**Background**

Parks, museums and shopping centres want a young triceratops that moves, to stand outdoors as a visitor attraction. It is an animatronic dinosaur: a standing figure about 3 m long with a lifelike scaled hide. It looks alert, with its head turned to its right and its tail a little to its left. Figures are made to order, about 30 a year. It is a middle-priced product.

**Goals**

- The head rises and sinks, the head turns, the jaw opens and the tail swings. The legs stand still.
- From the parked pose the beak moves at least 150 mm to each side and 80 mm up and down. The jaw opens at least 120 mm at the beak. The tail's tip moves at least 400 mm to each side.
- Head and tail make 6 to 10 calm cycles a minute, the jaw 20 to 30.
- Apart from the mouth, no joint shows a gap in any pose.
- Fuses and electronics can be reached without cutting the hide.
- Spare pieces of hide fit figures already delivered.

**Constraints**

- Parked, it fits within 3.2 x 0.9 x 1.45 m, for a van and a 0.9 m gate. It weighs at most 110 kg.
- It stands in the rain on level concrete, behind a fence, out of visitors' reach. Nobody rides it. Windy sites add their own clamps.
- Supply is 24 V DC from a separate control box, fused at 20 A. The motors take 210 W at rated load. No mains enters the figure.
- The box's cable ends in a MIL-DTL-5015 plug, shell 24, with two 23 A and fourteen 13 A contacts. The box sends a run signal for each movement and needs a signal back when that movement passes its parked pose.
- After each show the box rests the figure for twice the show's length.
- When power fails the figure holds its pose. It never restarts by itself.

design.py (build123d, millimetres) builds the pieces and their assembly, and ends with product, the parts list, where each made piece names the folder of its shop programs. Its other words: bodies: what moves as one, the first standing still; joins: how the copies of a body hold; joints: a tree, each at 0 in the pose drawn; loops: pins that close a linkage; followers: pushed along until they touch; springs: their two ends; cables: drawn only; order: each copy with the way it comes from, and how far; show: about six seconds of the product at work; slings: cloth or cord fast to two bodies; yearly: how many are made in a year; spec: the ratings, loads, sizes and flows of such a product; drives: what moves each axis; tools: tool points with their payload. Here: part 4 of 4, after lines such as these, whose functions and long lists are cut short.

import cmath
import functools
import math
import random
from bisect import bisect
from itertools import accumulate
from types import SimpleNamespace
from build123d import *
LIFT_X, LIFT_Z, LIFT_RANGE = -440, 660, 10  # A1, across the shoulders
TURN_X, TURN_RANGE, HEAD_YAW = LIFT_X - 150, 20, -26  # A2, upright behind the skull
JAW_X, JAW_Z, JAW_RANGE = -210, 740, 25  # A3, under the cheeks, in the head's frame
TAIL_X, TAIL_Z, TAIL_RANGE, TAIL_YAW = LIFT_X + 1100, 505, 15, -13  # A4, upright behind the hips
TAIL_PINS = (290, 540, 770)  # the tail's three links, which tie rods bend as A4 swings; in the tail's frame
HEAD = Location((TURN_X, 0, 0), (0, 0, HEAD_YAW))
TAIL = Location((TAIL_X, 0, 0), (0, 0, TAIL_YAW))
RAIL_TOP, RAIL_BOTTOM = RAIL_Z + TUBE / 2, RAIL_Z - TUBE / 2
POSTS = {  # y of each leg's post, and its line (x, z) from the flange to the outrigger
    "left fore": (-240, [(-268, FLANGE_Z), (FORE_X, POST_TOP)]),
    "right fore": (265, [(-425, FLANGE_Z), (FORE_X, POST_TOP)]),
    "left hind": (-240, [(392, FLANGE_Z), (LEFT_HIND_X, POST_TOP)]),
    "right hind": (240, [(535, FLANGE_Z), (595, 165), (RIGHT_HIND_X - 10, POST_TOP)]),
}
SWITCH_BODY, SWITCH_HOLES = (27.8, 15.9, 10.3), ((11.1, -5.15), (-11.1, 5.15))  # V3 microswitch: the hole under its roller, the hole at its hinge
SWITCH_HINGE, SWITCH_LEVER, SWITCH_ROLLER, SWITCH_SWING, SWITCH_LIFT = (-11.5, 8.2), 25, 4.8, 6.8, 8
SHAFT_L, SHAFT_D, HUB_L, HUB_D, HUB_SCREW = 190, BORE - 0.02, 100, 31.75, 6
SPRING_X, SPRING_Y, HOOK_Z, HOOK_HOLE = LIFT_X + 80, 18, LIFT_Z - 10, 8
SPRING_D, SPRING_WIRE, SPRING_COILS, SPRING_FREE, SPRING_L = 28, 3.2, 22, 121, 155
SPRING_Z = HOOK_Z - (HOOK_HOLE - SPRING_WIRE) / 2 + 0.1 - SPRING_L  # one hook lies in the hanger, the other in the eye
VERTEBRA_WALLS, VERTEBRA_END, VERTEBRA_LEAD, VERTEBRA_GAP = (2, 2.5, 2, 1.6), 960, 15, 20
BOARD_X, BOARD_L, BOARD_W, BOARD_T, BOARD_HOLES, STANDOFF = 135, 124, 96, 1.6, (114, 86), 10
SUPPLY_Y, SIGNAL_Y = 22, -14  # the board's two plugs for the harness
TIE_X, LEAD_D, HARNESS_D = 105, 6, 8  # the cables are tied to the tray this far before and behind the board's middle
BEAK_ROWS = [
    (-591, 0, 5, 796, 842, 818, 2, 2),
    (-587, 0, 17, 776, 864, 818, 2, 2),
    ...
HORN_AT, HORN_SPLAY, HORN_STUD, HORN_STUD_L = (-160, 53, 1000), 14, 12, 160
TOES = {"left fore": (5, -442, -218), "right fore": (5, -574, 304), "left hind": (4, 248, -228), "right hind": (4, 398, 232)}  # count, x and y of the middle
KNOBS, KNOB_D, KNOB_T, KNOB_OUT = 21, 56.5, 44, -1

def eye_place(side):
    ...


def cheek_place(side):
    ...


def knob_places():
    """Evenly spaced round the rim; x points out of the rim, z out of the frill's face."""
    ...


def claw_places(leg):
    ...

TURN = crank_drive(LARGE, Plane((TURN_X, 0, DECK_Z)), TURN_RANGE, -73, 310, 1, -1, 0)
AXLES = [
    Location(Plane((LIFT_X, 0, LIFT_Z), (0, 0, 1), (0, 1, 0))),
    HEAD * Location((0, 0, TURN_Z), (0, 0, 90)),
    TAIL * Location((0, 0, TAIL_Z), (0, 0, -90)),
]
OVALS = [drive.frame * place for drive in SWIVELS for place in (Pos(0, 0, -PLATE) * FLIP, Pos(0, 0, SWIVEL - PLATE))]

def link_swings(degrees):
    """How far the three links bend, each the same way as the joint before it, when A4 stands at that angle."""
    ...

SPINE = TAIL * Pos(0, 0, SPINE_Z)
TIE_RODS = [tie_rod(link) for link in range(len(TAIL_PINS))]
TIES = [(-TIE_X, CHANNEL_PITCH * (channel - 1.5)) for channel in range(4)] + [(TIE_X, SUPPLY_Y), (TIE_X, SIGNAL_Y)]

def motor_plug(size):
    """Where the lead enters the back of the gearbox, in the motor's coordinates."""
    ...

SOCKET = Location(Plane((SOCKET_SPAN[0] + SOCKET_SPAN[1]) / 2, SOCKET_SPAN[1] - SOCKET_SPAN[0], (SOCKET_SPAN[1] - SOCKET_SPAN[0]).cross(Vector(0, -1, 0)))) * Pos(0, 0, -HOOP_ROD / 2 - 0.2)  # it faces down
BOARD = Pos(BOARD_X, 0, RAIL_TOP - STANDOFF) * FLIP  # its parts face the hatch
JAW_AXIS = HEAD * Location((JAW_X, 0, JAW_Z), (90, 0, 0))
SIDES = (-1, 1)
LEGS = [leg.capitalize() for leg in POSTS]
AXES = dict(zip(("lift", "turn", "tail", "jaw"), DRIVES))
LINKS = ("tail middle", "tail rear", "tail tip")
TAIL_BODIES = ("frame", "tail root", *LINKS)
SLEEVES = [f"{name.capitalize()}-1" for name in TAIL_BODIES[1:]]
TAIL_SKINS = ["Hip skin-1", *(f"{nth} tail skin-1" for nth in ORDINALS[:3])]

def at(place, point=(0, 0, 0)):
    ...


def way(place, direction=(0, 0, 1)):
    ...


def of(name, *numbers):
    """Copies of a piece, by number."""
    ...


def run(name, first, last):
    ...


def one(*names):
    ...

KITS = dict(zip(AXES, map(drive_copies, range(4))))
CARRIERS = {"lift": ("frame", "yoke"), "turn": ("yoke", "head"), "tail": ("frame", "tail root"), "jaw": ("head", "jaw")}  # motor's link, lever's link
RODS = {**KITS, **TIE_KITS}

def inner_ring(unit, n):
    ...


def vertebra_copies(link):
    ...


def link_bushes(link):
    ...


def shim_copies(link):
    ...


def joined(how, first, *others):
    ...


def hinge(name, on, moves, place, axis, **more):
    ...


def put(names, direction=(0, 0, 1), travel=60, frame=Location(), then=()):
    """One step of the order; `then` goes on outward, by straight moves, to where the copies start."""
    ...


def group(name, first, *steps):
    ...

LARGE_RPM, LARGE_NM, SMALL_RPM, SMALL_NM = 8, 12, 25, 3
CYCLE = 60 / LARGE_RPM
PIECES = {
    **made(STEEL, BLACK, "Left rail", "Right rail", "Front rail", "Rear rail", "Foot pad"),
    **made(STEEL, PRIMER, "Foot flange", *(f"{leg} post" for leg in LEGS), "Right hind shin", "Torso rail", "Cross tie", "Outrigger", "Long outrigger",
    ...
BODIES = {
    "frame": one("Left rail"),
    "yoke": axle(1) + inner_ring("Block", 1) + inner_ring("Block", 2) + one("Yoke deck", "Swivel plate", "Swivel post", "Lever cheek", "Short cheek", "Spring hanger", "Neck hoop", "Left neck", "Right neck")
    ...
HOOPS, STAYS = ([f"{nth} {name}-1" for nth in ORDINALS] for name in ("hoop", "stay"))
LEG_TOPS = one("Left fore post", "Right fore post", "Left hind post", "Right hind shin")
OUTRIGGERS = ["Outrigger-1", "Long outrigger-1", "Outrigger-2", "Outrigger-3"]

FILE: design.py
WELDS = [
    *(pair for rail in one("Left rail", "Right rail") for pair in joined("weld", rail, "Front rail-1", "Rear rail-1")),
    *joined("weld", "Left rail-1", *of("Foot pad", 1, 3)), *joined("weld", "Right rail-1", *of("Foot pad", 2, 4)), ["Rear rail-1", "Foot pad-4", "weld"],
    *([f"{leg} post-1", f"Foot flange-{k + 1}", "weld"] for k, leg in enumerate(LEGS)), ["Right hind post-1", "Right hind shin-1", "weld"],
    *(pair for k in range(4) for pair in joined("weld", OUTRIGGERS[k], LEG_TOPS[k], f"Torso rail-{k % 2 + 1}")),
    *(pair for n in (1, 2) for pair in joined("weld", f"Torso rail-{n}", *run("Cross tie", 1, 4), f"Upright-{n}", "Board tray-1", *STAYS[:5])),
    *(pair for n in (1, 2) for pair in joined("weld", f"Neck arm-{n}", f"Upright-{n}", f"Gusset-{n}", "Bearing seat-1") + joined("weld", f"Upright-{n}", f"Gusset-{n}")),
    *joined("weld", "Cross tie-1", "Spring anchor-1", "Lift motor plate-1"), ["Cross tie-2", "Lift motor plate-1", "weld"],
    *joined("weld", "Tail beam-1", "Cross tie-4", "Swivel plate-2", STAYS[5]), *joined("weld", "Swivel post-2", "Swivel plate-2", "Hip deck-1"),
    *(pair for hoop, stay in zip(HOOPS, STAYS) for pair in joined("weld", hoop, stay, *run("Flank rod", 1, 2))),
    *joined("weld", "Backbone-1", *HOOPS[1:]), *joined("weld", "Socket plate-1", *HOOPS[3:5]), ["Swivel plate-2", "Anchor post-1", "weld"],
    *(pair for cheek in one("Lever cheek", "Short cheek") for pair in joined("weld", cheek, "Hub-1", "Yoke deck-1", "Spring hanger-1")),
    *joined("weld", "Swivel post-1", "Yoke deck-1", "Swivel plate-1"), *joined("weld", "Neck hoop-1", *run("Neck stay", 1, 2)),
    ["Spring hanger-1", "Yoke deck-1", "weld"], *joined("weld", "Neck stay-1", "Lever cheek-1", "Short cheek-1"), ["Neck stay-2", "Swivel plate-1", "weld"],
    *joined("weld", "Hub-2", "Turn lever-1", *run("Hub ear", 1, 2)), *joined("weld", "Skull arm-1", *run("Hub ear", 1, 2), "Skull plate-1", "Jaw motor plate-1"),
    *joined("weld", "Brow plate-1", "Skull plate-1", "Jaw motor plate-1", "Snout tube-1", "Crest rib-1"),
    *joined("weld", "Snout tube-1", "Nose pad-1", *run("Snout hoop", 1, 2)), ["Crest rib-1", "Frill hoop-1", "weld"],
    ["Jaw blade-1", "Jaw boss-1", "weld"],
    *joined("weld", "Hub-3", "Tail lever-1", *run("Hub ear", 3, 4)), *joined("weld", "First vertebra-1", *run("Hub ear", 3, 4)),
    *(pair for tube, cross, hoop, lugs, arm in map(vertebra_copies, range(4)) for pair in joined("weld", tube, cross, *lugs, *arm) + joined("weld", cross, hoop)),
]
CLAWS = [run("Claw", last - count + 1, last) for (count, *_), last in zip(TOES.values(), accumulate(count for count, *_ in TOES.values()))]
GLUED = [
    *(pair for half in one("Left torso", "Right torso") for pair in joined("glue", half, "Belly-1", *HOOPS)), ["Left torso-1", "Right torso-1", "glue"],
    *(pair for k, leg in enumerate(LEGS) for pair in joined("glue", f"{leg} outer-1", f"{leg} inner-1", f"{leg} post-1", f"{leg.split()[0]} torso-1")),
    *([claw, f"{leg} {'outer' if (k < len(claws) / 2) == leg.startswith('Left') else 'inner'}-1", "glue"] for leg, claws in zip(LEGS, CLAWS) for k, claw in enumerate(claws)),
    ["Left neck-1", "Right neck-1", "glue"], *(pair for side in ("Left", "Right") for pair in joined("glue", f"{side} neck-1", f"{side} torso-1", "Belly-1", f"{side} head-1")),
    *joined("glue", "Throat skin-1", "Jaw-1", "Left head-1", "Right head-1"), *joined("glue", "Hip skin-1", "Left torso-1", "Right torso-1"),
    *([skin, sleeve, "glue"] for pairs in (zip(TAIL_SKINS, SLEEVES), zip(TAIL_SKINS[1:], SLEEVES)) for skin, sleeve in pairs),
    *joined("glue", "Hatch zip-1", "Belly-1", "Hatch-1"), *joined("glue", "Door zip-1", "Right torso-1", "Door-1"),  # a tape on each
    ["Left head-1", "Right head-1", "glue"], *joined("glue", "Frill face-1", "Frill back-1", "Frill hoop-1", *run("Frill knob", 1, KNOBS)), ["Left head-1", "Mouth lining-2", "glue"],
    *(pair for n, side in enumerate(("Left", "Right"), 1) for pair in
      joined("glue", f"{side} head-1", "Snout tube-1", "Upper beak-1", "Frill face-1", "Frill back-1", f"Eye-{n}", f"Cheek point-{n}", f"Brow horn-{n}")
      + [[f"Brow horn-{n}", f"Horn stud-{n}", "glue"]]),
    *joined("glue", "Nose horn-1", "Nose stud-1", "Upper beak-1"), *joined("glue", "Jaw-1", "Jaw blade-1", "Lower beak-1", "Mouth lining-1"), ["Mouth lining-1", "Tongue-1", "glue"],
    *([sleeve, vertebra_copies(link)[2], "glue"] for link, sleeve in enumerate(SLEEVES)), ["Tail tip-1", "Fourth vertebra-1", "glue"],
]
FITTED = [
    *joined("press", "Jaw boss-1", *run("Jaw bush", 1, 2)), *(pair for link in (1, 2, 3) for pair in joined("press", vertebra_copies(link)[0], *link_bushes(link))),
    *joined("linked", "Board tray-1", *run("Lead tie", 1, 4), *run("Harness tie", 1, 2)),
]

JOINTS = [
    hinge("lift", "frame", "yoke", AXLES[0], (0, 0, 1), range=[-LIFT_RANGE, LIFT_RANGE]),
    hinge("turn", "yoke", "head", AXLES[1], (0, 0, 1), range=[-TURN_RANGE, TURN_RANGE]),
    hinge("jaw", "head", "jaw", JAW_AXIS, (0, 0, 1), range=[0, JAW_RANGE]),
    hinge("tail", "frame", "tail root", AXLES[2], (0, 0, 1), range=[-TAIL_RANGE, TAIL_RANGE]),
    # Each link's tie rod holds it at every angle, so its range is what A4's range gives it.
    *(hinge(name, before, name, SPINE * Pos(x, 0), (0, 0, 1), range=[math.floor(10 * low) / 10, math.ceil(10 * high) / 10])
      for name, before, x, low, high in zip(LINKS, TAIL_BODIES[1:], TAIL_PINS, link_swings(-TAIL_RANGE), link_swings(TAIL_RANGE))),
    *(hinge(f"{name} rod", anchor, f"{name} rod", tie.ends[0], (0, 1, 0)) for name, anchor, tie in zip(LINKS, TAIL_BODIES, TIE_RODS)),
    *(hinge(f"{axis} crank", CARRIERS[axis][0], f"{axis} crank", drive.crank, (0, 0, 1)) for axis, drive in AXES.items()),
    *(hinge(f"{axis} rod", f"{axis} crank", f"{axis} rod", drive.ends[0], (0, 1, 0)) for axis, drive in AXES.items()),
    *(hinge(f"{axis} switch", CARRIERS[axis][0], f"{axis} switch", drive.switch * Pos(*SWITCH_HINGE, SWITCH_BODY[2] / 2), (0, 0, 1), range=[0 - drive.opening, SWITCH_SWING - drive.opening]) for axis, drive in AXES.items()),
]


def rating(axis, motor_nm, rpm):
    """At mid-stroke, where the leverage is least; the motor's bridge chops its current, and so its torque, at twice the rated value."""
    drive, kit = AXES[axis], KITS[axis]
    ratio = drive.lever_l / drive.size.throw
    return {"joint": axis, "by": kit.motor + kit.shaft, "rated": int(motor_nm * ratio), "peak": int(2 * motor_nm * ratio), "speed": round(6 * rpm / ratio, 1)}

def fit_motor(axis, behind=(), before=(), screws=40):
    """Nut strip and motor from behind their plate; screws, key, crank and switch from the front."""
    drive, kit = AXES[axis], KITS[axis]
    return [
        put(kit.strip, (0, 0, -1), 15, drive.frame), put(kit.motor + kit.shaft, (0, 0, -1), 28, drive.frame, behind), put(kit.screws, travel=screws, frame=drive.frame),
        put(kit.key, (-1, 0, 0), 10, drive.crank, before and [[25 * part for part in way(drive.frame)], *before]),
        put(kit.crank, travel=25, frame=drive.frame, then=before), put(kit.grub, (-1, 0, 0), 15, drive.crank),
        put(kit.switch_spacers, travel=15, frame=drive.frame), put(kit.switch + kit.lever, travel=20, frame=drive.frame), put(kit.switch_screws, travel=32, frame=drive.frame),
    ]


def fit_rod(axis, then=()):
    drive, kit = {**AXES, **dict(zip(LINKS, TIE_RODS))}[axis], RODS[axis]
    return [
        group(f"{axis} rod", kit.rod[0], *(step for end, place in enumerate(drive.ends) for step in (
            put([kit.nuts[end]], travel=35, frame=place), put([kit.ends[end], kit.balls[end]], travel=25, frame=place)))),
        put(kit.spacers, travel=12, frame=drive.frame), put([f"@{axis} rod"], travel=3 if axis in LINKS else 20, frame=drive.frame, then=then), put(kit.bolts, travel=32, frame=drive.frame),
    ]


def fit_flange_units(first):
    return [step for n in (first, first + 1) for step in (
        put(of("Collar", n + 2), travel=25, frame=OVALS[n - 1]), put(of("Flange unit", n) + inner_ring("Flange", n), travel=35, frame=OVALS[n - 1]),
        put(of("Flange bolt", 2 * n - 1, 2 * n), travel=45, frame=OVALS[n - 1], then=[(0, -200, 0)]))]


def fit_axle(n, direction=(0, 0, 1)):
    return [put(of("Main shaft", n), direction, SHAFT_L + 5, AXLES[n - 1]), put(of("Hub screw", n), (1, 0, 0), 45, AXLES[n - 1])]


def weld_vertebra(link):
    tube, cross, hoop, lugs, arm = vertebra_copies(link)
    return [put([cross], (1, 0, 0), 110, TAIL), put([hoop], (1, 0, 0), 110, TAIL), *(put([lug], (0, 0, side), 20) for lug, side in zip(lugs, SIDES)),
            *(put([copy], travel=20, frame=TIE_RODS[link - 1].frame) for copy in arm)]


def pin_on(link):
    """Pins a vertebra between the lugs of the one before. Its tie rod is threaded through that one's hoop from behind."""
    name, tie = LINKS[link - 1], TIE_RODS[link - 1]
    bushes = [put([bush], (0, 0, side), 15) for bush, side in zip(link_bushes(link), SIDES)]
    return [group(name, vertebra_copies(link)[0], *weld_vertebra(link), *bushes), put([f"@{name}"], (1, 0, 0), 60, TAIL), put(of("Link pin", link), travel=55),
            *(put([shim], BELOW, 15) for shim in shim_copies(link - 1)), {"put": of("Split pin", link), "in_place": "opened"},
            *fit_rod(name, [way(tie.ends[1], (0, 0, TAIL_PINS[0]))])]


LEFT, RIGHT, FRONT, REAR, BELOW = (0, -1, 0), (0, 1, 0), (-1, 0, 0), (1, 0, 0), (0, 0, -1)
ORDER = [
    {"put": one("Left rail")}, put(one("Front rail", "Rear rail")), put(one("Right rail")), put(run("Foot pad", 1, 4)),
    group("torso frame", "Torso rail-1", put(run("Cross tie", 1, 4)), put(of("Torso rail", 2), RIGHT), put(one("Board tray")), put(one("Tail beam"), REAR),
          put(STAYS, BELOW), put(HOOPS[2:3], FRONT, 450), put(HOOPS[1:2], FRONT, 300), put(HOOPS[:1], FRONT, 100),
          put(HOOPS[3:4], REAR, 420), put(one("Socket plate"), travel=8, then=[(420, 0, 0)]), put(HOOPS[4:5], BELOW, 8, then=[(260, 0, 0)]), put(HOOPS[5:], BELOW, 25, then=[(120, 0, 0)]),
          put(of("Flank rod", 1), RIGHT, 160, then=[(-900, 0, 0)]), put(of("Flank rod", 2), LEFT, 160, then=[(-900, 0, 0)]),
          put(one("Backbone"), BELOW, 110, then=[(-900, 0, 0)]),
          put(OUTRIGGERS), put(LEG_TOPS[::2], LEFT), put(LEG_TOPS[1::2], RIGHT), put(one("Right hind post"), RIGHT), put(run("Foot flange", 1, 4), BELOW),
          put(one("Spring anchor")), put(one("Lift motor plate"), travel=40, then=[(-250, 0, 0)]), put(run("Upright", 1, 2)), put(run("Neck arm", 1, 2), FRONT),
          put(run("Gusset", 1, 2), FRONT), put(one("Bearing seat")),
          put(of("Swivel plate", 2), travel=30, then=[(150, 0, 0)]), put(of("Swivel post", 2) + one("Anchor post")), put(one("Hip deck"), travel=20, then=[(250, 0, 0)])),
    put(["@torso frame"], travel=100), put(run("Washer", 1, 16), travel=20), put(run("Foot bolt", 1, 16), travel=30),
    put(one("Base socket"), travel=60, frame=SOCKET), put(run("Socket screw", 1, 4), travel=40, frame=SOCKET),
    group("tail root", "Hub-3", put(of("Hub ear", 3), BELOW), put(one("First vertebra")), put(of("Hub ear", 4)), put(one("Tail lever")), *weld_vertebra(0)),
    put(["@tail root"], (6, -1, 0), 220), put(of("Buffer", 5, 6), BELOW, 20), *fit_flange_units(3), *fit_axle(3),
    *fit_motor("tail", [(-300, 0, 0), (0, 0, 70), (-800, 0, 0)], [(-45, 0, -15), (0, -260, 0)], screws=200), *fit_rod("tail", [(-88, 0, -5), (0, -260, 0)]),
    *pin_on(1), *pin_on(2), *pin_on(3),
    *fit_motor("lift", [(0, 0, 170), (0, -45, 0), (-500, 0, 0)], [(70, 0, 90), (0, -200, 0)]), put(of("Buffer", 1, 2), travel=20),
    group("yoke", "Hub-1", put(one("Lever cheek", "Short cheek"), BELOW), put(one("Spring hanger")), put(one("Yoke deck")), put(of("Swivel post", 1)), put(of("Swivel plate", 1)),
          put(of("Neck stay", 1), BELOW), put(of("Neck stay", 2)), put(one("Neck hoop"), FRONT, 180), put(of("Buffer", 3, 4), travel=20), *fit_motor("turn"),
          *fit_axle(1), *(step for n, side in enumerate((LEFT, RIGHT), 1) for step in (put(of("Collar", n), side), put(of("Pillow block", n) + inner_ring("Block", n), side)))),
    put(["@yoke"], travel=35, then=[(-500, 0, 0)]), put(run("Thick washer", 1, 4), travel=20), put(run("Block bolt", 1, 4), travel=35), *fit_rod("lift"),
    group("jaw frame", "Jaw blade-1", put(one("Jaw boss"), LEFT, 30, HEAD), put(of("Jaw bush", 1), LEFT, 20, HEAD), put(of("Jaw bush", 2), RIGHT, 20, HEAD)),
    group("skull", "Hub-2", put(of("Hub ear", 1), BELOW), put(one("Skull arm")), put(of("Hub ear", 2)), put(one("Turn lever"), BELOW),
          put(one("Skull plate"), LEFT, 30, HEAD), put(one("Jaw motor plate"), RIGHT, 30, HEAD), put(one("Brow plate")), put(one("Snout tube"), BELOW, 30, then=[way(HEAD, (-350, 0, 0))]),
          put(of("Snout hoop", 1), FRONT, 140, HEAD), put(of("Snout hoop", 2), FRONT, 80, HEAD), put(one("Nose pad"), FRONT, 30, HEAD), put(one("Crest rib")), put(one("Frill hoop"))),
    put(["@skull"], (-2, 3, 0), 45, then=[way(HEAD, (-150, 0, 0))]), *fit_flange_units(1), *fit_axle(2, BELOW), *fit_rod("turn", [way(TURN.ends[1], (0, 0, 400))]),
    put(["@jaw frame"], BELOW), put(one("Jaw pin"), LEFT, 55, HEAD), put(one("Jaw washer"), RIGHT, 20, HEAD), {"put": of("Split pin", 4), "in_place": "opened"},
    *fit_motor("jaw"), *fit_rod("jaw"),
    group("spring anchors", "Eye bolt-1", put(of("Eye nut", 1), BELOW, 45)), put(["@spring anchors"], travel=50), put(of("Eye nut", 2), BELOW, 35),
    group("second anchor", "Eye bolt-2", put(of("Eye nut", 3), BELOW, 45)), put(["@second anchor"], travel=50), put(of("Eye nut", 4), BELOW, 35),
    put(run("Balance spring", 1, 2), FRONT, 50),
    put(run("Standoff", 1, 4), BELOW, 20), put(one("Fuse board"), BELOW, 40), put(run("Board screw", 1, 4), BELOW, 20),
    {"put": run("Lead tie", 1, 4) + run("Harness tie", 1, 2), "in_place": "tied"},
    put(one("Left neck"), LEFT, 250), put(one("Right neck"), RIGHT, 250),
    {"put": one("Belly"), "path": [[0, 0, -195], [-1100, 0, 0]]}, put(one("Left torso"), LEFT, 320), put(one("Right torso"), RIGHT, 320),
    *(put(one(f"{leg} {half}"), (0, math.copysign(out, y), 0), 150) for leg, (y, _) in zip(LEGS, POSTS.values()) for half, out in (("inner", -1), ("outer", 1))),
    put(one("Left head"), LEFT, 200, HEAD), put(one("Right head"), RIGHT, 200, HEAD), put(one("Frill back"), (1, 0, 0.3), 400, HEAD), put(one("Frill face"), travel=300),
    put(of("Mouth lining", 2), BELOW, 20),
    group("lower jaw", "Jaw-1", put(one("Mouth lining")), put(one("Tongue")), put(one("Lower beak"), FRONT, 60, HEAD), put(one("Throat skin"), REAR, 40, HEAD)), put(["@lower jaw"], FRONT, 260, HEAD),
    put(one("Upper beak"), FRONT, 80, HEAD), put(run("Horn stud", 1, 2) + one("Nose stud"), travel=HORN_STUD_L), put(run("Brow horn", 1, 2) + one("Nose horn"), travel=120),
    *(put([copy], REAR, VERTEBRA_END + 150 - x, TAIL) for x, *pair in zip((0, *TAIL_PINS), TAIL_SKINS, SLEEVES) for copy in pair),
    *(step for n, side in enumerate(SIDES, 1) for step in (put(of("Eye", n), travel=40, frame=HEAD * eye_place(side)), put(of("Cheek point", n), travel=50, frame=HEAD * cheek_place(side)))),
    *(put(of("Frill knob", n), REAR, 50, HEAD * place) for n, place in enumerate(knob_places(), 1)),
    *(put([claw], travel=90, frame=place) for leg, claws in zip(TOES, CLAWS) for claw, place in zip(claws, claw_places(leg))),
    put(one("Hatch zip"), BELOW, 100), put(one("Hatch"), BELOW, 100), put(one("Door zip"), RIGHT, 150), put(one("Door"), RIGHT, 150),
]


def cable(d, lead, *points):
    """From the board's terminal and its tie through points (body, x, y, z) to an end, which like those two is (body, place, direction)."""
    *middle, end = points
    spots = [Vector(lead[-1][1]), *(Vector(point[1:]) for point in middle), Vector(end[1])]
    between = [[point[0], list(spot), list(((spot - a).normalized() + (b - spot).normalized()).normalized())] for point, a, spot, b in zip(middle, spots, spots[1:], spots[2:])]
    return {"d": d, "finish": "black rubber", "through": [*map(list, lead), *between, list(end)]}


def terminal(channel, pair):
    """Poles 1 and 2 (0) or 3 and 4 (1) of a channel's terminal, on the board's front edge, and their place in its tie."""
    x, y = TIES[channel]
    poles = at(BOARD, (-BOARD_L / 2, 3.5 - 7 * pair - y, BOARD_T + 4))
    return [("frame", place, FRONT) for place in (poles, (BOARD_X + x, y + (-2.2, 3.2)[pair], RAIL_TOP - LEAD_D / 2 - 0.05))]


def motor_end(axis, side=1):
    drive = AXES[axis]
    return CARRIERS[axis][0], at(drive.motor, motor_plug(drive.size) + Vector(0, 7 * side, 4)), way(drive.motor, (0, -side, 0))


def switch_end(axis):
    drive = AXES[axis]
    return CARRIERS[axis][0], at(drive.switch, (SWITCH_BODY[0] / 2 + 7, 1.5, SWITCH_BODY[2] / 2)), way(drive.switch, (-1, 0, 0))


def on(body, *points, frame=Location()):
    return [(body, *at(frame, point)) for point in points]


def harness(y):
    """From a plug on the board's rear edge, through its tie, to the back of the socket."""
    lead = [("frame", place, REAR) for place in (at(BOARD, (BOARD_L / 2, -y, BOARD_T + 5)), (BOARD_X + TIE_X, y, RAIL_TOP - HARNESS_D / 2 - 0.05))]
    return cable(HARNESS_D, lead, *on("frame", (260, 0.9 * y, 432), (271, 0.7 * y, 410)), ("frame", at(SOCKET, (0, -0.4 * y, -12)), way(SOCKET)))


def over_a1(y):
    """A lead crosses A1 on the axis itself, beside the right pillow block, so it only bends there and keeps its length."""
    return [*on("frame", (-300, y, 555), (-400, y, 590), (LIFT_X, y, LIFT_Z)), *on("yoke", (LIFT_X + 5, y, LIFT_Z + 45))]


def over_a2(z):
    """Likewise on A2, above the end of its shaft."""
    return on("yoke", (-480, 72, z - 60), (-525, 28, z - 20), (TURN_X, 0, z))


CABLES = [
    harness(SUPPLY_Y), harness(SIGNAL_Y),
    cable(LEAD_D, terminal(1, 0), *on("frame", (-30, -8, 440), (-110, 12, 451), (-200, 26, 451), (-262, 30, 455), (-283, 31, 484)), motor_end("lift")),
    cable(4, terminal(1, 1), *on("frame", (-20, -6, 452), (-100, -40, 474), (-150, -42, 540), (-190, -41, 580), (-215, -41, 560)), switch_end("lift")),
    cable(LEAD_D, terminal(2, 0), *on("frame", (-30, 10, 442), (-165, 35, 451), (-240, 68, 478)), *over_a1(104),
          *on("yoke", (-390, 104, 712), (-335, 108, 690), (-290, 104, 650), (-272, 65, 630)), motor_end("turn", -1)),
    cable(4, terminal(2, 1), *on("frame", (-30, 19, 442), (-165, 42, 451), (-240, 76, 474)), *over_a1(111), *on("yoke", (-395, 88, 724), (-360, 60, 702), (-330, 52, 697)), switch_end("turn")),
    cable(LEAD_D, terminal(3, 0), *on("frame", (-30, 29, 442), (-165, 50, 451), (-240, 84, 470)), *over_a1(118), *over_a2(842),
          *on("head", (-70, 16, 836), (-140, 28, 800), (-195, 29, 794), (-245, 52, 806), (-284, 60, 808), frame=HEAD), motor_end("jaw")),
    cable(4, terminal(3, 1), *on("frame", (-30, 37, 442), (-165, 57, 451), (-240, 92, 466)), *over_a1(125), *over_a2(850),
          *on("head", (-70, 0, 842), (-140, 0, 812), (-195, 0, 830), (-240, 0, 890), (-280, -14, 902), (-312, -24, 902), (-331, -18, 897), (-335, -6, 889), (-323, 2, 884), frame=HEAD), switch_end("jaw")),
    cable(LEAD_D, terminal(0, 0), *on("frame", (4, -32, 447), (-4, -35, 472), (12, -38, 494), (50, -38, 501), (300, 30, 520), (390, 66, 580), (432, 66, 606), (462, 45, 613)), motor_end("tail", -1)),
    cable(4, terminal(0, 1), *on("frame", (8, -24, 453), (10, -23, 474), (50, -20, 484), (400, 50, 470), (500, 76, 505), (546, 71, 532), (560, 52, 543), (549, 37, 546)), switch_end("tail")),
]


def pose(seconds):
    swing, bite = math.sin(math.tau * seconds / CYCLE), 1 - math.cos(math.tau * min(seconds * SMALL_RPM / 60, 3))
    angles = {"lift": LIFT_RANGE * swing, "turn": TURN_RANGE * swing, "jaw": JAW_RANGE * bite / 2, "tail": -TAIL_RANGE * swing}
    return {axis: round(angle, 1) for axis, angle in angles.items()}


product = {
    "name": "Animatronic triceratops",
    "yearly": 30,
    "pieces": PIECES,
    "bodies": BODIES,
    "joins": WELDS + GLUED + FITTED,
    "joints": JOINTS,
    "loops": [{"between": [f"{axis} rod", CARRIERS[axis][1]], "at": at(drive.ends[1]), "axis": way(drive.frame)} for axis, drive in AXES.items()]
    + [{"between": [f"{name} rod", name], "at": at(tie.ends[1]), "axis": way(tie.frame)} for name, tie in zip(LINKS, TIE_RODS)],
    "followers": [{"joint": f"{axis} switch", "between": kit.lever + kit.crank, "toward": 1} for axis, kit in KITS.items()],
    "slings": [["Left neck-1", "frame", "head"], ["Right neck-1", "frame", "head"], ["Throat skin-1", "head", "jaw"], *map(list, zip(TAIL_SKINS, TAIL_BODIES, TAIL_BODIES[1:]))],
    "springs": [{"copy": f"Balance spring-{n}", "from": ["frame", [SPRING_X, side * SPRING_Y, SPRING_Z]], "to": ["yoke", [SPRING_X, side * SPRING_Y, SPRING_Z + SPRING_L]]} for n, side in enumerate(SIDES, 1)],
    # Each motor's crank makes the stroke, so a drive's figures are those at mid-stroke
    "drives": [*(rating(axis, LARGE_NM, LARGE_RPM) for axis in ("lift", "turn", "tail")), rating("jaw", SMALL_NM, SMALL_RPM)],
    # Supply: one rail, 24 V DC, 21 A (500 W), fused 20 A in the control box, through the socket's two 23 A pins and a 2.5 mm2 pair to J1 (30 A) of the fuse board.
    # The motors take 8.8 A at rated load and 17.6 A if all start or stall together, as each bridge chops its motor's current at twice the rated value.
    # Tail, lift and turn motors (2.5 A, limit 5 A, fuse 5 A) and jaw motor (1.3 A, limit 2.6 A, fuse 3 A): F1 to F4, bridges U1 to U4, poles 1 and 2 of J3 to J6, a 6 mm cable each.
    # Home switches: poles 3 and 4 of the same terminals, a 4 mm cable each. They only report to the box, by J2 and the signal cable, which also brings the four run lines, a reverse line and earth.
    # A motor runs only while the box holds its run line high; else its bridge brakes it, within about 3 degrees of crank. The box stops it on its switch's edge,
    # or after one and a half turns without one, and can back it off. The stop button drops the rail's contactor, and after that or a power cut nothing moves before reset and start.
    # A visitor at the box's sensor starts a show; the box then rests the motors twice as long, and each has a thermal cut-out in its winding.
    # The worms hold the pose, so there are no brakes, and no encoders. The earth reaches the frame through one of the board's brass pillars.
    # Beyond the tray the cables are tied along the frame every 150 mm; those ties and the plugs aren't drawn
    "cables": CABLES,
    "tools": [{"on": "Upper beak-1", "at": at(HEAD, (BEAK_ROWS[0][0], 0, BEAK_ROWS[0][5])), "payload_kg": 0}],  # it carries nothing
    # Board and fuses come out through the hatch. The door lets an arm and a lamp in, to inspect, grease and reach the plugs.
    # To change a motor the hide is slit along the nearest glued seam, then glued and taped again, as is usual with such figures.
    "order": ORDER,
    "show": [{"move": pose(CYCLE * step / 12), "seconds": CYCLE / 12, "steady": True} for step in range(1, 13)],
    "spec": {"size": [2880, 740, 1280], "grams": 81000, "volts": 24, "watts": 210},
}
